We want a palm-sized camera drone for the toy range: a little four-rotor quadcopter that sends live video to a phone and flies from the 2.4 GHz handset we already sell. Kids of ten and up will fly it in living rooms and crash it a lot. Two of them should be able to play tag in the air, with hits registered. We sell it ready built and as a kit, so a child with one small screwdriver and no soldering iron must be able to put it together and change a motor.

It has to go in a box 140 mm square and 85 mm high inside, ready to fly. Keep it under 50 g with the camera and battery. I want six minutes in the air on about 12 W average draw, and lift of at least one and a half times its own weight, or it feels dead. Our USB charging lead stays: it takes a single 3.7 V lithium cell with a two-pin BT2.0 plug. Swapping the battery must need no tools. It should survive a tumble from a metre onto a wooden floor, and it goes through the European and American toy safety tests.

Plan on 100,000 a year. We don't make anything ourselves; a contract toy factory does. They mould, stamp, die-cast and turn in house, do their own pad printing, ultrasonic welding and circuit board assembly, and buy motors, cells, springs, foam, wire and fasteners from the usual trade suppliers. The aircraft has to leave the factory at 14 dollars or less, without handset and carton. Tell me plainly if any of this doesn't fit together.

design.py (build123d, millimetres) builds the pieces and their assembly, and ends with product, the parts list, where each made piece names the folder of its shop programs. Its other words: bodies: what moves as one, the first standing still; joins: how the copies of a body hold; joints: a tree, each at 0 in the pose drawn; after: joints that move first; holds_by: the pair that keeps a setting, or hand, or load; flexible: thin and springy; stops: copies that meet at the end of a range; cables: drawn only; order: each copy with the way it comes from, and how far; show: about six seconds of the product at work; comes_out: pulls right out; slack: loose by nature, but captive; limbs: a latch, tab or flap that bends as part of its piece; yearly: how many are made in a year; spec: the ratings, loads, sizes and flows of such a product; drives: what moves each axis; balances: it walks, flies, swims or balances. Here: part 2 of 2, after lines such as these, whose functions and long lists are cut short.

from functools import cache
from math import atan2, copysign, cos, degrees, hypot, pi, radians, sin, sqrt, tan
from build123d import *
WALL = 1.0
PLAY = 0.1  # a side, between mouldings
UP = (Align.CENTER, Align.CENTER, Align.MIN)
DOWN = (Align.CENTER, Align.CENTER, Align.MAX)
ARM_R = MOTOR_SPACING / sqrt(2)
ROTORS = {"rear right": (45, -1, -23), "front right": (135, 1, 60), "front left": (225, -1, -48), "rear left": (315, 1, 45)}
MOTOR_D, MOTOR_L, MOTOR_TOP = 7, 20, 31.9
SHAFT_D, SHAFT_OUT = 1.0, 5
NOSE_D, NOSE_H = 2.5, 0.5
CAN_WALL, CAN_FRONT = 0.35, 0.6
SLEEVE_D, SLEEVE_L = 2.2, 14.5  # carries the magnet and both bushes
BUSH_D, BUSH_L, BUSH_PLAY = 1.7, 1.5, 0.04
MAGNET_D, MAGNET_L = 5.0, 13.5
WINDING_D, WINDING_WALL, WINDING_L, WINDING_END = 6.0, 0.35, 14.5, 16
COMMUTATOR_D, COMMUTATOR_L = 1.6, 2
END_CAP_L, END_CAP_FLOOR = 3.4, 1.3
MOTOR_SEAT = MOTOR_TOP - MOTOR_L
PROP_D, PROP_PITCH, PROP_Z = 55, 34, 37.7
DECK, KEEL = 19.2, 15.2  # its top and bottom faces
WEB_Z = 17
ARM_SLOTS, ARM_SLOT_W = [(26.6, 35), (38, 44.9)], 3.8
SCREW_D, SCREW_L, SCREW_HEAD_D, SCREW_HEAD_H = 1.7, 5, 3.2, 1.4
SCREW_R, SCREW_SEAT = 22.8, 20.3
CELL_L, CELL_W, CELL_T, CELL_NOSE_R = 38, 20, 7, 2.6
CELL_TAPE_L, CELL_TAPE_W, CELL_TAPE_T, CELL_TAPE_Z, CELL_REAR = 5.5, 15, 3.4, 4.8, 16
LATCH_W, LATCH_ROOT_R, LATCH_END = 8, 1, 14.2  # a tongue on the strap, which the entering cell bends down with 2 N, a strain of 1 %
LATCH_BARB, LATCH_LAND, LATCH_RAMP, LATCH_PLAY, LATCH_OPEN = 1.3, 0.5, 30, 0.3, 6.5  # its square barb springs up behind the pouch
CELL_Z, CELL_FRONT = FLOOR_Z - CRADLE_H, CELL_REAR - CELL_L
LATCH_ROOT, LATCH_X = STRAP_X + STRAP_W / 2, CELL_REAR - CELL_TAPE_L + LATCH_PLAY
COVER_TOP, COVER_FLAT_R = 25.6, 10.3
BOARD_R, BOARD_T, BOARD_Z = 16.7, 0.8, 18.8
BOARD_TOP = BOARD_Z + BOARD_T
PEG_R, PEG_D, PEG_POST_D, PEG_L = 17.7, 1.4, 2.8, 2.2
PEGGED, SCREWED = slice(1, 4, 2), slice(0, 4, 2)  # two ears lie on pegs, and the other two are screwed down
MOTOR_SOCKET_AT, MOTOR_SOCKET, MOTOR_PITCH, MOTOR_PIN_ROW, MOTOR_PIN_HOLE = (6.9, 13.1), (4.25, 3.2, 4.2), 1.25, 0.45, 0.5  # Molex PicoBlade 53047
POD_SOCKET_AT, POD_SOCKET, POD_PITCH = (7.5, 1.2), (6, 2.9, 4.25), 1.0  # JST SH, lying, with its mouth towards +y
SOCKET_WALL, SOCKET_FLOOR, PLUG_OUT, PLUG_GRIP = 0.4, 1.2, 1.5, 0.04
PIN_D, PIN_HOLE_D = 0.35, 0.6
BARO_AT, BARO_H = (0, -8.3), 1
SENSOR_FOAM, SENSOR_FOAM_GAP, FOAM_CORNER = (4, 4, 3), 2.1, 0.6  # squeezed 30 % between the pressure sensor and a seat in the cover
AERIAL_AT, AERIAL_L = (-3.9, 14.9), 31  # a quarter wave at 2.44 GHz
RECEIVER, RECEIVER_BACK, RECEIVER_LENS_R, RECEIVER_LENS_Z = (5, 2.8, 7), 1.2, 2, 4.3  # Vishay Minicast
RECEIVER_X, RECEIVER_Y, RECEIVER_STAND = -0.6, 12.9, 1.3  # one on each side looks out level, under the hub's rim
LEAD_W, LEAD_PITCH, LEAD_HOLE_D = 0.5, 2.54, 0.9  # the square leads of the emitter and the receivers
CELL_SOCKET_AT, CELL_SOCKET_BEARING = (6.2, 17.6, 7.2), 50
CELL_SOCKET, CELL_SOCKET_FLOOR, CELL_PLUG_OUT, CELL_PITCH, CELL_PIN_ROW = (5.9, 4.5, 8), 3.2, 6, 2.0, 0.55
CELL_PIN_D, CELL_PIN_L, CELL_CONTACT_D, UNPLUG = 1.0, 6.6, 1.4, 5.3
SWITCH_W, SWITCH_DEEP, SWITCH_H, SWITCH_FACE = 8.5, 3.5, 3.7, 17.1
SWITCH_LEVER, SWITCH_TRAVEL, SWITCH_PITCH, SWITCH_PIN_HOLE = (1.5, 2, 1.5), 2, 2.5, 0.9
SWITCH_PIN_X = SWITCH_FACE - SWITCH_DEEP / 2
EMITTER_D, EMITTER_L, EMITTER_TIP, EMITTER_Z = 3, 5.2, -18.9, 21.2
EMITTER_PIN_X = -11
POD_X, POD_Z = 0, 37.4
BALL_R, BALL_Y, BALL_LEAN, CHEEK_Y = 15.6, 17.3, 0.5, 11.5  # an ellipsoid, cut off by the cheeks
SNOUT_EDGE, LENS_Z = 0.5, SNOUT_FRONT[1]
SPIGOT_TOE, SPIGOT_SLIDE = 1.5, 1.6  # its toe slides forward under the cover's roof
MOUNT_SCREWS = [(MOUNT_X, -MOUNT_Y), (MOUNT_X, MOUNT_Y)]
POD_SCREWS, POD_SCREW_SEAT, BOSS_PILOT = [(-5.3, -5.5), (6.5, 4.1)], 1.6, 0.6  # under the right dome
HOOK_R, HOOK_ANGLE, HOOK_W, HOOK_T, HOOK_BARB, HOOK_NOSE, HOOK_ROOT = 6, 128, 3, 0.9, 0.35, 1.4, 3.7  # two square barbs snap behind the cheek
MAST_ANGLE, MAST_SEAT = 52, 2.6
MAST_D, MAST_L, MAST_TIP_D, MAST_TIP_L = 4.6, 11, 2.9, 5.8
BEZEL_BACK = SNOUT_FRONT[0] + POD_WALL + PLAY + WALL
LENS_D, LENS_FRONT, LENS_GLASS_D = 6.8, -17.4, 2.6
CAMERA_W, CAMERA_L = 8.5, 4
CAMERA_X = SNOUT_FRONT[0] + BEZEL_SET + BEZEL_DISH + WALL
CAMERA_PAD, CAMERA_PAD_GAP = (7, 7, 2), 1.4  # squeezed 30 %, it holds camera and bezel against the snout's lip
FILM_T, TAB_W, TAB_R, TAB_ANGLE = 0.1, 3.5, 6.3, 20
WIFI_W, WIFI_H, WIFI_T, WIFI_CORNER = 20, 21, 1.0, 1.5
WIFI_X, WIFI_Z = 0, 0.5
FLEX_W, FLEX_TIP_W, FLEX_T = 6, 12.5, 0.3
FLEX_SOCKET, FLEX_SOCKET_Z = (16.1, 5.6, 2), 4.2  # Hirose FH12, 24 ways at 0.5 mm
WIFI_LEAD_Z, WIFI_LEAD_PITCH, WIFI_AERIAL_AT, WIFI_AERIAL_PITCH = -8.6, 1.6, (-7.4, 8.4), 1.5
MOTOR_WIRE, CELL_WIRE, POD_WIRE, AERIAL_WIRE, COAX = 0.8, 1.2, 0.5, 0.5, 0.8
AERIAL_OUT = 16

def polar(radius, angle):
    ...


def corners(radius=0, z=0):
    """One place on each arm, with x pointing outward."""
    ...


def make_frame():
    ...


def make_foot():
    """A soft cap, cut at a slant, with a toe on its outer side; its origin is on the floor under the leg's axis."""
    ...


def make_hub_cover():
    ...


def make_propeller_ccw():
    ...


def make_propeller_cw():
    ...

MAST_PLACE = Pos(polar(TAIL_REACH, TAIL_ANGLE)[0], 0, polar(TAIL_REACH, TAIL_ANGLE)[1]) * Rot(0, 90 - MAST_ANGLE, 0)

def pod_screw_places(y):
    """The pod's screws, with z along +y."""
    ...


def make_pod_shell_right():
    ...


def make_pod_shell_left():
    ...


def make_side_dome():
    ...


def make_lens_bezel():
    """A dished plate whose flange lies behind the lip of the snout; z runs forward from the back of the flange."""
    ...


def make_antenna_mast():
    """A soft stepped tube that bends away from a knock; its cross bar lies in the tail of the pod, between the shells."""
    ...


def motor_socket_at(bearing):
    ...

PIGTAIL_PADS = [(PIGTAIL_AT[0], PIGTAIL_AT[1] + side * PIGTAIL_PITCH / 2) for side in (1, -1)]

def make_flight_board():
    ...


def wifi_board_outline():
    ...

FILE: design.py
WIFI_LEAD_PADS = [((k - 1.5) * WIFI_LEAD_PITCH, WIFI_LEAD_Z - WIFI_Z) for k in range(4)]
WIFI_AERIAL_PADS = [(WIFI_AERIAL_AT[0], WIFI_AERIAL_AT[1] - WIFI_Z + k * WIFI_AERIAL_PITCH) for k in (0, 1)]  # core and screen


@cache
def make_wifi_board():
    with BuildPart() as board:
        extrude(wifi_board_outline(), amount=WIFI_T)
        with Locations(*WIFI_LEAD_PADS, *WIFI_AERIAL_PADS):
            Hole(PIN_HOLE_D / 2)
    return board.part


# ---------------------------------------------------------------- foam, drawn at its free thickness

def pad(size):
    with BuildPart() as foam:
        with BuildSketch():
            RectangleRounded(*size[:2], FOAM_CORNER)
        extrude(amount=size[2])
    return foam.part


def make_sensor_foam():
    return pad(SENSOR_FOAM)


def make_camera_pad():
    return pad(CAMERA_PAD)


# ---------------------------------------------------------------- bought: motors

def tube(outer, inner, bottom, length):
    with BuildPart() as ring:
        with BuildSketch(Plane.XY.offset(bottom)):
            Circle(outer / 2)
            Circle(inner / 2, mode=Mode.SUBTRACT)
        extrude(amount=length)
    return ring.part


def make_motor_can():
    with BuildPart() as can:
        Cylinder(MOTOR_D / 2, MOTOR_L, align=DOWN)
        fillet(can.edges().group_by(Axis.Z)[-1], 0.4)
        Cylinder(NOSE_D / 2, NOSE_H, align=UP)
        with Locations((0, 0, -CAN_FRONT)):
            Cylinder(MOTOR_D / 2 - CAN_WALL, MOTOR_L, align=DOWN, mode=Mode.SUBTRACT)
        Cylinder(SLEEVE_D / 2, SLEEVE_L, align=DOWN)
        Hole(BUSH_D / 2)
        with PolarLocations(MOTOR_D * 0.3, 3, 90):
            Hole(0.35, CAN_FRONT / 2)
    return can.part


def make_motor_magnet():
    return tube(MAGNET_D, SLEEVE_D, -SLEEVE_L, MAGNET_L)


def make_motor_bush():
    return tube(BUSH_D, SHAFT_D + BUSH_PLAY, 0, BUSH_L)


def make_motor_shaft():
    with BuildPart() as shaft:
        with Locations((0, 0, SHAFT_OUT)):
            Cylinder(SHAFT_D / 2, SHAFT_OUT + MOTOR_L - END_CAP_FLOOR - 0.05, align=DOWN)
        chamfer(shaft.edges().filter_by(GeomType.CIRCLE), 0.1)
    return shaft.part


def make_motor_winding():
    """The copper cup with its disc and commutator."""
    with BuildPart() as cup:
        with Locations((0, 0, -WINDING_END)):
            Cylinder(WINDING_D / 2, WINDING_L, align=UP)
            Cylinder(COMMUTATOR_D / 2, COMMUTATOR_L, align=DOWN)
        with Locations((0, 0, 0.8 - WINDING_END)):
            Cylinder(WINDING_D / 2 - WINDING_WALL, WINDING_L, align=UP, mode=Mode.SUBTRACT)
        Hole(SHAFT_D / 2)
    return cup.part


def make_motor_end_cap():
    """The brush plate with its two brushes."""
    r = MOTOR_D / 2 - CAN_WALL
    with BuildPart() as cap:
        with Locations((0, 0, -MOTOR_L)):
            Cylinder(r, END_CAP_L, align=UP)
        with Locations((0, 0, END_CAP_FLOOR - MOTOR_L)):
            Cylinder(r - 0.6, END_CAP_L, align=UP, mode=Mode.SUBTRACT)
        with Locations((0, 0, -WINDING_END - COMMUTATOR_L * 0.6)):
            with PolarLocations(COMMUTATOR_D / 2 + 0.12, 2):
                Box(0.2, r - 0.3, 0.8, align=(Align.CENTER, Align.MIN, Align.CENTER))
    return cap.part


# ---------------------------------------------------------------- bought: battery, plugs, switch, infrared parts, camera, screws

def make_battery():
    """The pouch; the origin is under the taped end."""
    with BuildPart() as cell:
        with Locations((-CELL_TAPE_L, 0, 0)):
            Box(CELL_L - CELL_TAPE_L, CELL_W, CELL_T, align=(Align.MAX, Align.CENTER, Align.MIN))
        fillet(cell.edges().filter_by(Axis.Y).group_by(Axis.X)[0], CELL_NOSE_R)
        fillet(cell.edges().filter_by(Axis.Y).group_by(Axis.X)[-1].sort_by(Axis.Z)[-1], 1.3)
        fillet([e for side in (0, -1) for e in cell.faces().sort_by(Axis.Y)[side].edges()], 1.2)
    return cell.part


def make_battery_tape():
    """The protection board under its tape."""
    with BuildPart() as end:
        with Locations((0, 0, CELL_TAPE_Z)):
            Box(CELL_TAPE_L, CELL_TAPE_W, CELL_TAPE_T, align=(Align.MAX, Align.CENTER, Align.CENTER))
        fillet(end.faces().sort_by(Axis.X)[-1].edges(), 0.8)
    return end.part


def socket(size, pitch=None, row=0, floor=SOCKET_FLOOR):
    """A shrouded header that stands on z = 0, with a keyway in one long wall."""
    w, d, h = size
    with BuildPart() as shroud:  # in the motors' and the pod's headers, the pins inside the shroud are left out
        Box(w, d, h, align=UP)
        with Locations((0, 0, floor)):
            Box(w - 2 * SOCKET_WALL, d - 2 * SOCKET_WALL, h, align=UP, mode=Mode.SUBTRACT)
        with Locations((0, d / 2, h / 2)):
            Box(w / 3, d, h, align=UP, mode=Mode.SUBTRACT)
        if pitch:
            with Locations((-pitch / 2, row), (pitch / 2, row)):
                Cylinder(PIN_D / 2, BOARD_T + 0.5, align=DOWN)
    return shroud.part


def plug(size, floor=SOCKET_FLOOR, out=PLUG_OUT, ribs=1):
    """The keyed housing that fills that socket."""
    w, d, h = size
    with BuildPart() as housing:  # in the motors' and the pod's plugs, the crimp contacts are left out
        with Locations((0, 0, floor)):
            Box(w - 2 * SOCKET_WALL + PLUG_GRIP, d - 2 * SOCKET_WALL + PLUG_GRIP, h - floor + out, align=UP)
        chamfer(housing.edges().group_by(Axis.Z)[0], 0.3)
        with Locations((0, d / 4, h / 2 + PLAY)):
            Box(w / 3 - 2 * PLAY, d / 2, h / 2, align=UP)
        with Locations(*[(0, 0, h + out - k * out / ribs) for k in range(ribs)]):
            Box(w, d - 2 * SOCKET_WALL, 0.8, align=DOWN)
    return housing.part


def make_motor_socket():
    return socket(MOTOR_SOCKET, MOTOR_PITCH, MOTOR_PIN_ROW)


def make_motor_plug():
    return plug(MOTOR_SOCKET)


CELL_PINS = [Pos(side * CELL_PITCH / 2, CELL_PIN_ROW) for side in (1, -1)]


def bored(housing, d):
    """The battery's socket or plug, with a seat for each of its two contacts."""
    with BuildPart() as body:
        add(housing)
        with Locations(*CELL_PINS):
            Cylinder(d / 2, CELL_SOCKET[2] + CELL_PLUG_OUT, align=UP, mode=Mode.SUBTRACT)
    return body.part


def make_battery_socket():
    return bored(socket(CELL_SOCKET, floor=CELL_SOCKET_FLOOR), CELL_PIN_D - PLUG_GRIP)


def make_battery_plug():
    return bored(plug(CELL_SOCKET, CELL_SOCKET_FLOOR, CELL_PLUG_OUT, ribs=3), CELL_CONTACT_D - PLUG_GRIP)


def make_battery_pin():
    with BuildPart() as pin:
        Cylinder(CELL_PIN_D / 2, CELL_PIN_L, align=UP)
        chamfer(pin.edges().group_by(Axis.Z)[-1], 0.2)
    return pin.part


def make_battery_contact():
    """The sleeve that takes the pin at one end and the lead at the other."""
    return tube(CELL_CONTACT_D, CELL_PIN_D, CELL_SOCKET_FLOOR, CELL_SOCKET[2] + CELL_PLUG_OUT - CELL_SOCKET_FLOOR)


def make_pod_socket():
    return socket(POD_SOCKET)


def make_pod_plug():
    return plug(POD_SOCKET)


def make_power_switch():
    """The steel frame; the origin is on the board, under its face."""
    with BuildPart() as body:
        Box(SWITCH_DEEP, SWITCH_W, SWITCH_H, align=(Align.MAX, Align.CENTER, Align.MIN))
        fillet(body.edges().filter_by(Axis.X), 0.3)
        with Locations((0, 0, SWITCH_H / 2)):
            Box(2, SWITCH_LEVER[1] + SWITCH_TRAVEL, SWITCH_LEVER[2] + PLAY, mode=Mode.SUBTRACT)
        with Locations((-1.5, 0, SWITCH_H / 2)):
            Box(1, SWITCH_LEVER[1] + SWITCH_TRAVEL + 2, SWITCH_LEVER[2] + 0.7, mode=Mode.SUBTRACT)
        with Locations((SWITCH_PIN_X - SWITCH_FACE, 0, 0)):
            with GridLocations(0, SWITCH_PITCH, 1, 3):
                Box(0.4, 0.6, BOARD_T + 0.5, align=DOWN)
    return body.part


def make_switch_slider():
    out, w, h = SWITCH_LEVER
    with BuildPart() as slider:
        with Locations((-1.5, 0, SWITCH_H / 2)):
            Box(0.9, w + 1.9, h + 0.6)
            Box(out + 1.5, w, h, align=(Align.MIN, Align.CENTER, Align.CENTER))
    return slider.part


def make_infrared_emitter():
    """A 3 mm lamp that lies along -x, with its leads bent down; the origin is on the board between them."""
    z, tip = EMITTER_Z - BOARD_TOP, EMITTER_TIP - EMITTER_PIN_X
    with BuildPart() as lamp:
        with BuildSketch(Plane.YZ.offset(tip)):
            with Locations((0, z)):
                Circle(EMITTER_D / 2)
        extrude(amount=EMITTER_L)
        fillet(lamp.edges().sort_by(Axis.X)[0], EMITTER_D / 2 - 0.1)
        with GridLocations(0, LEAD_PITCH, 1, 2):
            with Locations((LEAD_W / 2, 0, z + LEAD_W / 2)):
                Box(-tip - EMITTER_L + LEAD_W, LEAD_W, LEAD_W, align=(Align.MAX, Align.CENTER, Align.MAX))
                Box(LEAD_W, LEAD_W, z + BOARD_T + 0.7, align=(Align.MAX, Align.CENTER, Align.MAX))
    return lamp.part


def make_infrared_receiver():
    """It stands on its leads on z = 0, and looks along +y."""
    with BuildPart() as receiver:
        with Locations((0, -RECEIVER_BACK, RECEIVER_STAND)):
            Box(*RECEIVER, align=(Align.CENTER, Align.MIN, Align.MIN))
        with Locations((0, RECEIVER[1] - RECEIVER_BACK, RECEIVER_STAND + RECEIVER_LENS_Z)):
            Sphere(RECEIVER_LENS_R, arc_size1=0, align=UP, rotation=(-90, 0, 0))
        with Locations((0, 0, RECEIVER_STAND + LEAD_W)):
            with GridLocations(LEAD_PITCH, 0, 3, 1):
                Box(LEAD_W, LEAD_W, LEAD_W + RECEIVER_STAND + BOARD_T + 0.5, align=DOWN)
    return receiver.part


def make_camera():
    """The module; z runs forward from the front of its square body."""
    length = CAMERA_X - LENS_FRONT
    with BuildPart() as camera:
        Box(CAMERA_W, CAMERA_W, CAMERA_L, align=DOWN)
        Cylinder(LENS_D / 2, length, align=UP)
        chamfer(camera.edges().group_by(Axis.Z)[-1], 0.3)
        with Locations((0, 0, length)):
            Cone(LENS_GLASS_D / 2 + 0.4, LENS_D / 2 - 0.9, 0.5, align=DOWN, mode=Mode.SUBTRACT)
            Hole(LENS_GLASS_D / 2, 1.5)
    return camera.part


def make_camera_lens():
    with BuildPart() as lens:
        Cylinder(LENS_GLASS_D / 2, 1, align=UP)
        fillet(lens.edges().group_by(Axis.Z)[-1], 0.6)
    return lens.part


def make_lens_tab():
    """The red pull tab of the film that protects the lens."""
    with BuildPart() as tab:  # the clear film itself, which is peeled off before flight, is left out
        with BuildSketch():
            SlotOverall(2 * TAB_R, TAB_W)
            split(bisect_by=Plane.YZ)
            Circle(LENS_D / 2 - 0.9, mode=Mode.SUBTRACT)
        extrude(amount=FILM_T)
    return tab.part


def make_camera_tail():
    """The flex tail, in the pod's frame: it arches from the top of the camera into its socket."""
    start, end = CAMERA_X + CAMERA_L - 0.4, WIFI_X - FLEX_SOCKET[2] / 2
    top, r = LENS_Z + CAMERA_W / 2 + 4, 2.5
    with BuildPart() as tail:
        with BuildSketch(Plane.XZ):
            with BuildLine():
                FilletPolyline((start, LENS_Z + CAMERA_W / 2), (start, top), (end, top), (end, FLEX_SOCKET_Z), radius=r)
            trace(line_width=FLEX_T)
        extrude(amount=FLEX_W / 2, both=True)
        with Locations((end, 0, FLEX_SOCKET_Z)):
            Box(FLEX_T, FLEX_TIP_W, top - r - FLEX_SOCKET_Z, align=UP)
    return tail.part


def make_camera_socket():
    """It stands on z = 0, and its mouth faces +y."""
    w, d, h = FLEX_SOCKET
    with BuildPart() as body:
        Box(w, d, h, align=UP)
        with Locations((0, d / 2, h / 2)):
            Box(FLEX_TIP_W, d, FLEX_T, mode=Mode.SUBTRACT)
    return body.part


def make_screw():
    with BuildPart() as screw:
        with BuildSketch(Plane.XZ) as profile:
            r, head = SCREW_D / 2, SCREW_HEAD_D / 2
            Polygon((0, -SCREW_L), (0.15, -SCREW_L), (r, 1.4 - SCREW_L), (r, 0), (head, 0), (head, SCREW_HEAD_H), (0, SCREW_HEAD_H), align=None)
            fillet(profile.vertices().group_by(Axis.Y)[-1].sort_by(Axis.X)[-1], 0.7)
        revolve(axis=Axis.Z)
        with Locations((0, 0, SCREW_HEAD_H)):
            with PolarLocations(0, 2, angular_range=180):
                Box(1.8, 0.45, 0.8, align=DOWN, mode=Mode.SUBTRACT)
    return screw.part


# ---------------------------------------------------------------- assembly

POD = Pos(POD_X, 0, POD_Z)
FORWARD = Rot(0, -90, 0)
MOTORS = corners(ARM_R, MOTOR_TOP)
PROPS = {name: Pos(*polar(ARM_R, bearing), PROP_Z) * Rot(0, 0, angle) for name, (bearing, _, angle) in ROTORS.items()}
MOTOR_SOCKETS = [Pos(*motor_socket_at(bearing), BOARD_Z) * Rot(0, 0, 180 * (bearing > 180)) * Rot(180, 0, 0) for bearing, _, _ in ROTORS.values()]
CELL_PLUG_WAY = Vector(polar(1, CELL_SOCKET_BEARING))
CELL_SOCKET_PLACE = Location(Plane(origin=CELL_SOCKET_AT, x_dir=(0, 0, 1), z_dir=CELL_PLUG_WAY))
POD_SOCKET_PLACE = Pos(*POD_SOCKET_AT, BOARD_TOP + POD_SOCKET[1] / 2) * Rot(-90, 0, 180) * Pos(0, 0, -POD_SOCKET[2] / 2)
RECEIVER_PLACES = [Rot(0, 0, turn) * Pos(RECEIVER_X, RECEIVER_Y, BOARD_Z) * Rot(0, 180, 0) for turn in (180, 0)]
SCREW_PLACES = [*corners(SCREW_R, SCREW_SEAT), *[POD * place for place in pod_screw_places(POD_SCREW_SEAT)], *corners(PEG_R, BOARD_TOP)[SCREWED],
                *[Pos(*at, COVER_TOP - WALL) * Rot(180, 0, 0) for at in MOUNT_SCREWS]]
WIFI_PLACE = POD * Location(Plane(origin=(WIFI_X, 0, WIFI_Z), x_dir=(0, 1, 0), z_dir=(1, 0, 0)))
DOME_PLACES = [POD * Location(Plane(origin=(0, side * CHEEK_Y, 0), x_dir=(polar(1, HOOK_ANGLE)[0], 0, polar(1, HOOK_ANGLE)[1]), z_dir=(0, side, 0))) for side in (-1, 1)]

if __name__ == "__main__":
    can, magnet, bush, end_cap, shaft, winding = make_motor_can(), make_motor_magnet(), make_motor_bush(), make_motor_end_cap(), make_motor_shaft(), make_motor_winding()
    screw, motor_socket, motor_plug = make_screw(), make_motor_socket(), make_motor_plug()
    assembly = Compound(children=[
        Location() * make_frame(),  # Frame-1
        Location() * make_hub_cover(),  # Hub cover-1
        *[place * make_foot() for place in corners(ARM_R)],  # Foot
        *[place * can for place in MOTORS],  # Motor can
        *[place * magnet for place in MOTORS],  # Motor magnet
        *[place * Pos(0, 0, z) * bush for place in MOTORS for z in (NOSE_H - BUSH_L, -SLEEVE_L)],  # Motor bush
        *[place * end_cap for place in MOTORS],  # Motor end cap
        *[place * shaft for place in MOTORS],  # Motor shaft
        *[place * winding for place in MOTORS],  # Motor winding
        *[PROPS[name] * make_propeller_cw() for name in ROTORS if ROTORS[name][1] < 0],  # Propeller CW
        *[PROPS[name] * make_propeller_ccw() for name in ROTORS if ROTORS[name][1] > 0],  # Propeller CCW
        *[place * screw for place in SCREW_PLACES],  # Screw
        Pos(0, 0, BOARD_Z) * make_flight_board(),  # Flight board-1
        *[place * motor_socket for place in MOTOR_SOCKETS],  # Motor socket
        *[place * motor_plug for place in MOTOR_SOCKETS],  # Motor plug
        CELL_SOCKET_PLACE * make_battery_socket(),  # Battery socket-1
        *[CELL_SOCKET_PLACE * place * make_battery_pin() for place in CELL_PINS],  # Battery pin
        CELL_SOCKET_PLACE * make_battery_plug(),  # Battery plug-1
        *[CELL_SOCKET_PLACE * place * make_battery_contact() for place in CELL_PINS],  # Battery contact
        POD_SOCKET_PLACE * make_pod_socket(),  # Pod socket-1
        POD_SOCKET_PLACE * make_pod_plug(),  # Pod plug-1
        Pos(SWITCH_FACE, 0, BOARD_TOP) * make_power_switch(),  # Power switch-1
        Pos(SWITCH_FACE, SWITCH_TRAVEL / 2, BOARD_TOP) * make_switch_slider(),  # Switch slider-1
        Pos(EMITTER_PIN_X, 0, BOARD_TOP) * make_infrared_emitter(),  # Infrared emitter-1
        *[place * make_infrared_receiver() for place in RECEIVER_PLACES],  # Infrared receiver
        Pos(*BARO_AT, BOARD_TOP + BARO_H + (SENSOR_FOAM_GAP - SENSOR_FOAM[2]) / 2) * make_sensor_foam(),  # Sensor foam-1
        Pos(CELL_REAR, 0, CELL_Z) * make_battery(),  # Battery-1
        Pos(CELL_REAR, 0, CELL_Z) * make_battery_tape(),  # Battery protection board-1
        POD * make_pod_shell_left(),  # Pod shell left-1
        POD * make_pod_shell_right(),  # Pod shell right-1
        *[place * make_side_dome() for place in DOME_PLACES],  # Side dome
        POD * Pos(BEZEL_BACK, 0, LENS_Z) * FORWARD * make_lens_bezel(),  # Lens bezel-1
        POD * MAST_PLACE * make_antenna_mast(),  # Antenna mast-1
        POD * Pos(CAMERA_X, 0, LENS_Z) * FORWARD * make_camera(),  # Camera-1
        POD * Pos(LENS_FRONT + 1.5, 0, LENS_Z) * FORWARD * make_camera_lens(),  # Camera lens-1
        POD * Pos(LENS_FRONT, 0, LENS_Z) * FORWARD * Rot(0, 0, -90 - TAB_ANGLE) * make_lens_tab(),  # Lens tab-1
        POD * Pos(CAMERA_X + CAMERA_L + CAMERA_PAD[2], 0, LENS_Z) * FORWARD * make_camera_pad(),  # Camera pad-1
        POD * make_camera_tail(),  # Camera tail-1
        WIFI_PLACE * make_wifi_board(),  # Wi-Fi board-1
        WIFI_PLACE * Pos(0, FLEX_SOCKET_Z - WIFI_Z, 0) * Rot(0, 180, 0) * make_camera_socket(),  # Camera socket-1
    ])


def wire(d, colour, *points, bodies=None):
    on = bodies or ["frame"] * len(points)
    return {"d": d, "finish": colour + " pvc", "through": [[body, list(at), list(Vector(way).normalized())] for body, (at, way) in zip(on, points)]}


def motor_lead(name, side):
    """From the brush plate, up the leg's slit, under the arm, to its plug; the front left pair hangs in a slack loop."""
    bearing, hand, _ = ROTORS[name]
    turn = lambda *at: tuple(Vector(at).rotate(Axis.Z, bearing))
    v, slit, bend = side * 0.42, ARM_R - MOTOR_D / 2 - 0.6, 3.2 * MOTOR_WIRE
    up, down, inward = (0, 0, 1), (0, 0, -1), (-1, 0, 0)
    way = [((slit + 2 * bend, v, MOTOR_SEAT), down), ((slit + bend, v, MOTOR_SEAT - bend), inward), ((slit, v, MOTOR_SEAT), up), ((slit, v, WEB_Z - bend - 0.2), up), ((slit - bend, v, WEB_Z - 0.2), inward)]
    if name == "front left":
        way += [((slit - 2 * bend, 2 * v, WEB_Z - bend - 0.2), down), ((slit - 2 * bend + v / 2, 3 * v, 11), down), ((37.2 + v, 3 * v, 7.8), inward), ((33.6 + v, 2 * v, 13), (-0.2, 0, 1)), ((30, 2 * v, WEB_Z - 0.5), inward)]
    else:
        way += [((ARM_SLOTS[1][0], v, WEB_Z - 0.6), inward), ((ARM_SLOTS[0][1] - 4, 2 * v, WEB_Z - 0.6), inward)]
    x, y = motor_socket_at(bearing)
    under = 1.4 * MOTOR_WIRE * (side * x * y > 0)  # one lead crosses under the other
    way += [((SCREW_R + 1, 2 * v, KEEL - 1.5 - under), (-1, 0, -0.45))]
    pin = Vector(x - side * MOTOR_PITCH / 2 * copysign(1, y), y, BOARD_Z - MOTOR_SOCKET[2] - PLUG_OUT)
    points = [(turn(*at), turn(*heading)) for at, heading in way] + [(pin + Vector(turn(bend + under, 0, -bend - under)), turn(*inward)), (pin, up)]
    return wire(MOTOR_WIRE, (("red", "blue") if hand < 0 else ("white", "black"))[side < 0], *points)


def cell_contact(side, along):
    """A point on the axis of the battery connector's plus (1) or minus (-1) contact."""
    return (CELL_SOCKET_PLACE * Pos(side * CELL_PITCH / 2, CELL_PIN_ROW, along)).position


def battery_lead(side):
    """From the cell's taped end, which stays outside the cradle, in a loop to its plug."""
    stack = Vector(0, 0, side * 0.65)
    start, end = Vector(CELL_REAR - 1.4, CELL_TAPE_W / 2, CELL_Z + CELL_TAPE_Z) + stack, cell_contact(side, CELL_SOCKET[2] + CELL_PLUG_OUT)
    way = [(start, (0, 1, 0)), (Vector(17.8, 14, 13.2) + stack, (0.8, 1, 0)), (Vector(22.8, 23, 13.2) + stack, (0.3, 1, -0.1)), (Vector(20.6, 30, 9.8) + stack * 1.3, (-1, 0.3, -0.7)), (end, -CELL_PLUG_WAY)]
    return wire(CELL_WIRE, "red" if side > 0 else "black", *way, bodies=["battery"] * 2 + ["battery plug"] * 3)


def pigtail(side):
    """From the flight board, down through the right window, to the battery's socket."""
    pad, down = Vector(*PIGTAIL_PADS[side < 0], BOARD_Z), (0, 0, -1)
    return wire(CELL_WIRE, "red" if side > 0 else "black", (pad, down), (pad - Vector(0, 0, 6.4), down), (cell_contact(side, 0), CELL_PLUG_WAY), bodies=["frame", "frame", "battery socket"])

def in_pod(x, y, z):
    return x + POD_X, y, z + POD_Z


def pod_lead(k):
    """From its plug, in a loop under the cover that lets the cover be held aside, and up the pod's foot to the Wi-Fi board."""
    pin = (POD_SOCKET_PLACE * Pos((k - 1.5) * POD_PITCH, 0, POD_SOCKET[2] + PLUG_OUT)).position
    y, out, z, bend = WIFI_LEAD_PADS[k][0], (1.5 - k) * 0.6, BOARD_TOP + 2, 4 * POD_WIRE
    return wire(POD_WIRE, ("red", "black", "yellow", "white")[k], (pin, (0, 1, 0)), ((2.5, 10 + out, z), (-1, 0, 0)), ((-4.5, 10 + out, z), (-1, 0, 0)), ((-9 - out, 5.5, z), (0, -1, 0)),
                ((WIFI_X - 2 * bend, y / 2, z), (1, 0, 0)), ((WIFI_X - bend, y / 2, z + bend), (0, 0, 1)), (in_pod(WIFI_X - bend, y, WIFI_LEAD_Z - bend), (0, 0, 1)), (in_pod(WIFI_X, y, WIFI_LEAD_Z), (1, 0, 0)))


def wifi_aerial():
    """A thin coaxial cable, soldered by core and screen; its last 29 mm, a quarter wave in their sleeve, are bared of the screen."""
    along = lambda s: tuple((POD * MAST_PLACE * Pos(0, 0, s)).position)
    way, top = (cos(radians(MAST_ANGLE)), 0, sin(radians(MAST_ANGLE))), MAST_SEAT + MAST_L + MAST_TIP_L
    return wire(COAX, "white", (in_pod(WIFI_X + WIFI_T, *WIFI_AERIAL_AT), (1, 0, 0)), (in_pod(6, -4, 8.4), (1, 1.2, -0.1)), (in_pod(10.5, -0.5, 7.6), (1, 0.35, 0)), (along(-2), way), (along(top), way), (along(top + AERIAL_OUT), way))


def radio_aerial():
    """A quarter wave of wire, which hangs from the board's edge, clear of its copper and of the cell."""
    drop, bend, way, down = 8, 3, Vector(polar(1, 125)), (0, 0, -1)
    start = Vector(*AERIAL_AT, BOARD_Z)
    knee = start + way * bend - Vector(0, 0, drop + bend)
    return wire(AERIAL_WIRE, "white", (start, down), (start - Vector(0, 0, drop), down), (knee, way), (knee + way * (AERIAL_L - drop - pi * bend / 2), way))


def motor_parts(k):
    return [f"Motor {part}-{k}" for part in ("can", "magnet", "end cap", "shaft", "winding")] + [f"Motor bush-{2 * k - 1}", f"Motor bush-{2 * k}"]


def each(name, count=4):
    return [f"{name}-{k + 1}" for k in range(count)]


PROP_COPIES = {name: f"Propeller {'CCW' if hand > 0 else 'CW'}-{k // 2 + 1}" for k, (name, (_, hand, _)) in enumerate(ROTORS.items())}
FROM_ABOVE, FROM_BELOW, FROM_FRONT, FROM_REAR, FROM_RIGHT, FROM_LEFT = [0, 0, 1], [0, 0, -1], [-1, 0, 0], [1, 0, 0], [0, 1, 0], [0, -1, 0]
MOTOR = "brushed coreless motor type 720, 7 x 20 mm, shaft 1 mm, 3.7 V, 1.4 A, 48000 rpm; two clockwise, with red and blue leads, and two anticlockwise, with white and black leads"
BATTERY = "lithium polymer pouch cell 38 x 20 x 7, 3.7 V, 0.35 Ah, 25C, with protection board and thermistor"
CAMERA = "camera module OV2640 with JPEG encoder, 2.8 V, fixed focus, with 24-way flex tail, gold on its front face"
SWITCH = "slide switch SPDT, 8.5 x 3.7, 2 mm travel, lever 1.5, right angle, 0.5 A"
CELL_COUPLER, CELL_PLUG = "in-line socket BT2.0, 2 solid pins at 2.0 mm, 9 A", "plug BT2.0, 2 contacts at 2.0 mm, 9 A"
BLACK = "#1b1b1e plastic"

product = {
    "name": "Mini FPV toy quadcopter drone with Wi-Fi camera pod",
    "yearly": 100000,
    "pieces": {
        "Frame": {"folder": "frame", "material": "PC/ABS", "finish": BLACK},
        "Hub cover": {"folder": "hub_cover", "material": "ABS", "finish": BLACK},
        "Foot": {"folder": "foot", "material": "TPE", "finish": BLACK},
        "Propeller CW": {"folder": "propeller_cw", "material": "PP", "finish": BLACK},
        "Propeller CCW": {"folder": "propeller_ccw", "material": "PP", "finish": BLACK},
        "Pod shell left": {"folder": "pod_shell_left", "material": "ABS", "finish": BLACK},
        "Pod shell right": {"folder": "pod_shell_right", "material": "ABS", "finish": BLACK},
        "Side dome": {"folder": "side_dome", "material": "ABS", "finish": "#f7cf1e plastic"},
        "Lens bezel": {"folder": "lens_bezel", "material": "ABS", "finish": BLACK},
        "Antenna mast": {"folder": "antenna_mast", "material": "TPE", "finish": BLACK},
        "Sensor foam": {"folder": "sensor_foam", "material": "foam", "finish": "dark grey foam"},
        "Camera pad": {"folder": "camera_pad", "material": "foam", "finish": "black foam"},
        "Flight board": {"folder": "flight_board", "material": "FR4", "finish": "black"},
        "Wi-Fi board": {"folder": "wifi_board", "material": "FR4", "finish": "black"},
        "Motor can": {"bought": MOTOR, "material": "steel, nickel plated", "finish": "nickel", "grams": 1.3},
        "Motor magnet": {"bought": MOTOR, "material": "neodymium magnet", "finish": "steel", "grams": 1.45},
        "Motor bush": {"bought": MOTOR, "material": "sintered bronze", "finish": "bronze", "grams": 0.02},
        "Motor end cap": {"bought": MOTOR, "material": "PA6", "finish": "white plastic", "grams": 0.08},
        "Motor shaft": {"bought": MOTOR, "material": "stainless steel", "finish": "steel", "grams": 0.15},
        "Motor winding": {"bought": MOTOR, "material": "copper", "finish": "copper", "grams": 0.45},
        "Screw": {"bought": "TAPPING 1.7x5", "finish": "nickel"},
        "Motor socket": {"bought": "header 1.25 mm, 2 pins, upright", "material": "PA6", "finish": "white plastic", "grams": 0.06},
        "Motor plug": {"bought": "crimp plug 1.25 mm, 2 pins", "material": "PA6", "finish": "white plastic", "grams": 0.04},
        "Battery socket": {"bought": CELL_COUPLER, "material": "PA6", "finish": "red plastic", "grams": 0.15},
        "Battery pin": {"bought": CELL_COUPLER, "material": "brass", "finish": "brass", "grams": 0.04},
        "Battery plug": {"bought": CELL_PLUG, "material": "PA6", "finish": "red plastic", "grams": 0.2},
        "Battery contact": {"bought": CELL_PLUG, "material": "brass", "finish": "brass", "grams": 0.04},
        "Pod socket": {"bought": "header SH 1.0 mm, 4 pins, right angle", "material": "PA6", "finish": "white plastic", "grams": 0.08},
        "Pod plug": {"bought": "crimp plug SH 1.0 mm, 4 pins", "material": "PA6", "finish": "white plastic", "grams": 0.05},
        "Power switch": {"bought": SWITCH, "material": "steel, nickel plated", "finish": "nickel", "grams": 0.2},
        "Switch slider": {"bought": SWITCH, "material": "acetal (POM)", "finish": "#2a3470 plastic", "grams": 0.02},
        "Infrared emitter": {"bought": "infrared LED 3 mm, flangeless, 940 nm, 20 mA", "material": "epoxy", "finish": "clear", "grams": 0.1},
        "Infrared receiver": {"bought": "infrared receiver module TSOP38238, 38 kHz, side view, 2.5 to 5.5 V", "material": "epoxy", "finish": "black plastic", "grams": 0.25},
        "Battery": {"bought": BATTERY, "material": "foil pouch, lithium polymer", "finish": "silver foil", "grams": 9.6},
        "Battery protection board": {"bought": BATTERY, "material": "circuit board under tape", "finish": "black tape", "grams": 0.7},
        "Camera": {"bought": CAMERA, "material": "PC", "finish": "black plastic", "grams": 0.5},
        "Camera lens": {"bought": CAMERA, "material": "glass", "finish": "clear", "grams": 0.01},
        "Lens tab": {"bought": CAMERA, "material": "PET", "finish": "#e0231c plastic", "grams": 0.002, "flexible": True},
        "Camera tail": {"bought": CAMERA, "material": "polyimide", "finish": "#c8781e plastic", "grams": 0.05, "flexible": True},
        "Camera socket": {"bought": "flex socket FH12, 24 ways, 0.5 mm", "material": "PA6", "finish": "white plastic", "grams": 0.2},
    },
    "bodies": {
        "frame": ["Frame-1"],
        **{f"{name} rotor": [f"Motor shaft-{k}", f"Motor winding-{k}", PROP_COPIES[name]] for k, name in enumerate(ROTORS, 1)},
        "slider": ["Switch slider-1"],
        "battery": ["Battery-1", "Battery protection board-1"],
        "battery plug": ["Battery plug-1", *each("Battery contact", 2)],
        "battery socket": ["Battery socket-1", *each("Battery pin", 2)],
    },
    "joins": [
        *[[copy, "Frame-1", "press"] for copy in each("Motor can") + each("Foot")],
        *[[PROP_COPIES[name], f"Motor shaft-{k}", "press"] for k, name in enumerate(ROTORS, 1)],
        *[[copy, "Flight board-1", "solder"] for copy in each("Motor socket") + each("Infrared receiver", 2) + ["Pod socket-1", "Power switch-1", "Infrared emitter-1"]],
        *[[copy, "Battery socket-1", "press"] for copy in each("Battery pin", 2)],
        *[[copy, "Battery plug-1", "press"] for copy in each("Battery contact", 2)],
        # These plugs hold by their friction locks, and are pulled by hand to change a motor or the pod
        *[[a, b, "press"] for a, b in zip(each("Motor plug") + ["Pod plug-1"], each("Motor socket") + ["Pod socket-1"])],
        # The foam pads are self-adhesive
        ["Sensor foam-1", "Hub cover-1", "glue"],
        ["Camera pad-1", "Camera-1", "glue"],
        ["Battery protection board-1", "Battery-1", "glue"],  # it comes welded to the cell's tabs and taped
        ["Camera socket-1", "Wi-Fi board-1", "solder"],
        ["Side dome-1", "Pod shell left-1", "snap"],
        ["Side dome-2", "Pod shell right-1", "snap"],
    ],
    "joints": [
        *[{"name": name, "type": "hinge", "on": "frame", "moves": f"{name} rotor", "at": [*polar(ARM_R, bearing), MOTOR_TOP], "axis": [0, 0, 1]} for name, (bearing, _, _) in ROTORS.items()],
        {"name": "power", "type": "slide", "on": "frame", "moves": "slider", "at": [SWITCH_FACE, 0, BOARD_TOP + SWITCH_H / 2], "axis": [0, -1, 0], "range": [0, SWITCH_TRAVEL],
         "holds_by": ["Switch slider-1", "Power switch-1"]},
        # To be charged, the cell is unplugged, the latch's tab is held down, and the cell is pushed out backwards with its lead ahead of it
        {"name": "battery", "type": "slide", "on": "frame", "moves": "battery", "at": [CELL_FRONT, 0, CELL_Z], "axis": FROM_REAR, "range": [0, CELL_L + 4], "comes_out": True,
         "after": {"unplug": UNPLUG, "latch": LATCH_OPEN}, "holds_by": ["Frame-1", "Battery-1"]},
        {"name": "pigtail", "type": "ball", "on": "frame", "moves": "battery socket", "at": list(CELL_SOCKET_AT), "axis": list(CELL_PLUG_WAY), "slack": True},
        {"name": "unplug", "type": "slide", "on": "battery socket", "moves": "battery plug", "at": list(CELL_SOCKET_AT), "axis": list(CELL_PLUG_WAY), "range": [0, UNPLUG], "comes_out": True,
         "holds_by": ["Battery plug-1", "Battery socket-1"]},
    ],
    "limbs": [{"name": "latch", "of": "Frame-1", "box": [[LATCH_ROOT + LATCH_ROOT_R, -LATCH_W / 2 - PLAY, CELL_Z - 2 * WALL], [LATCH_END + PLAY, LATCH_W / 2 + PLAY, CELL_Z + 2 * LATCH_BARB]],
               "at": [LATCH_ROOT, 0, CELL_Z - WALL / 2], "axis": [0, 1, 0], "range": [0, LATCH_OPEN]}],
    "stops": [
        *[{"joint": "power", "at": end, "between": ["Switch slider-1", "Power switch-1"]} for end in (0, SWITCH_TRAVEL)],
        {"joint": "battery", "at": 0, "between": ["Battery-1", "Frame-1"]},
        {"joint": "unplug", "at": 0, "between": ["Battery plug-1", "Battery socket-1"]},
    ],
    # Direct drive at 0.74 mN m/A; the motor is rated at 1.4 A and 26,000 rpm, and takes 3 A at stall.
    "drives": [{"joint": name, "by": [f"Motor can-{k}", f"Motor shaft-{k}"], "rated": 0.00095, "peak": 0.0021, "speed": 156000, "brake": False} for k, name in enumerate(ROTORS, 1)],
    "balances": True,
    # VBAT, 3.7 V from the cell through its protection board, red and black leads, the 9 A plug and its pigtail: 3.7 A on average, 6 A at full throttle.
    #   The protection board reads its own thermistor, and opens on heat, overcharge, deep discharge and short circuit.
    #   Each motor, 0.85 A in hover and 1.4 A in a climb: a low-side MOSFET with a flyback diode and a shunt, a 1.25 mm plug, and two leads under its arm.
    #   The controller ramps the motors up, and reads the shunts; a blocked rotor's 3 A cuts all four drives within 0.2 s, by when its winding has warmed by 13 K.
    # VSW, behind the power switch, which carries no motor current, 0.4 A: the flight board's regulator, and, through a 1 A fuse, the pod's SH plug (supply, ground, two serial lines).
    # In the pod: +3V3, 0.3 A, from a 3.6 V step-up converter and a regulator, which hold it down to 2.5 V at the cell, for the Wi-Fi processor; from that +2V8, 15 mA, and +1V2, 45 mA, for the camera through its flex tail.
    # +3V0, 40 mA, from VSW: controller, inertial and pressure sensors, radio, infrared emitter and receivers, lamps.
    # Stop: the handset's stop key, or the power switch, takes the drive from all four gates, which resistors then hold low; the battery plug isolates.
    "cables": [
        *[motor_lead(name, side) for name in ROTORS for side in (1, -1)],
        *[battery_lead(side) for side in (1, -1)],
        *[pod_lead(k) for k in range(4)],
        wifi_aerial(),
        radio_aerial(),
        *[pigtail(side) for side in (1, -1)],
    ],
    "order": [
        {"put": ["Frame-1"]},
        *[{"put": motor_parts(k), "from": FROM_ABOVE, "travel": 20} for k in (1, 2, 3, 4)],
        {"put": each("Foot"), "from": FROM_BELOW, "travel": 12},
        {"group": "flight board", "steps": [
            {"put": ["Flight board-1"]},
            {"put": ["Pod socket-1", "Infrared emitter-1"], "from": FROM_ABOVE, "travel": 8},
            {"put": ["Power switch-1", "Switch slider-1"], "from": FROM_ABOVE, "travel": 8},
            {"put": each("Motor socket") + each("Infrared receiver", 2), "from": FROM_BELOW, "travel": 8},
        ]},
        {"put": ["@flight board"], "from": FROM_ABOVE, "travel": 25},
        {"put": ["Screw-7", "Screw-8"], "from": FROM_ABOVE, "travel": 12},
        {"put": each("Motor plug"), "from": FROM_BELOW, "travel": 16},  # each comes on its motor's leads, and has gone down the leg ahead of the can
        {"group": "camera", "steps": [
            {"put": ["Wi-Fi board-1"]},
            {"put": ["Camera socket-1"], "from": FROM_FRONT, "travel": 6},
            {"put": ["Camera-1", "Camera lens-1", "Lens tab-1", "Camera tail-1"], "from": FROM_ABOVE, "travel": 16},
            {"put": ["Camera pad-1"], "from": FROM_RIGHT, "travel": 12},
            {"put": ["Lens bezel-1"], "from": FROM_FRONT, "travel": 10},
        ]},
        {"group": "pod", "steps": [
            {"put": ["Pod shell left-1"]},
            {"put": ["@camera"], "from": FROM_RIGHT, "travel": 15},
            {"put": ["Antenna mast-1"], "from": FROM_RIGHT, "travel": 10},  # it has been slid over the stiff aerial cable
            {"put": ["Pod shell right-1"], "from": FROM_RIGHT, "travel": 15},
            {"put": ["Screw-5", "Screw-6"], "from": FROM_RIGHT, "travel": 18},
            {"put": ["Side dome-1"], "from": FROM_LEFT, "travel": 8},
            {"put": ["Side dome-2"], "from": FROM_RIGHT, "travel": 8},
        ]},
        {"group": "cover", "steps": [
            {"put": ["Hub cover-1"]},
            {"put": ["Sensor foam-1"], "from": FROM_BELOW, "travel": 8},
            {"put": ["@pod"], "path": [[SPIGOT_SLIDE, 0, 0], [0, 0, 15]]},
            {"put": ["Screw-9", "Screw-10"], "from": FROM_BELOW, "travel": 12},
        ]},
        {"put": ["Pod plug-1"], "path": [[0, POD_SOCKET[2] - SOCKET_FLOOR + 2 * PLAY, 0], [0, 0, 12]]},  # it hangs on its lead from the cover, which is held aside
        {"put": ["@cover"], "from": FROM_ABOVE, "travel": 20},
        {"put": each("Screw"), "from": FROM_ABOVE, "travel": 12},
        {"put": list(PROP_COPIES.values()), "from": FROM_ABOVE, "travel": 10},
        {"put": ["Battery-1", "Battery protection board-1"], "from": FROM_REAR, "travel": CELL_L + 4},
        {"put": ["Battery plug-1"] + each("Battery contact", 2), "from": FROM_BELOW, "travel": 12},  # it comes on the cell's lead
        {"put": ["Battery socket-1"] + each("Battery pin", 2), "path": [list(-CELL_PLUG_WAY * UNPLUG), [0, 0, -12]]},  # it comes on the flight board's pigtail
    ],
    "show": [
        {"move": {"power": SWITCH_TRAVEL}, "seconds": 0.4},
        *[{"move": {name: hand * 360 * turns[k] for k, (name, (_, hand, _)) in enumerate(ROTORS.items())}, "seconds": seconds, "steady": True}
          for turns, seconds in (((1, 1, 1, 1), 1), ((6, 6, 6, 6), 1.8), ((11, 9, 9, 11), 1.4), ((16, 12, 14, 14), 1.4))],
    ],
    "spec": {"grams": 45, "volts": 3.7, "watts": 12, "run_hours": 0.1, "rpm": 26000, "use": "toy"},
}
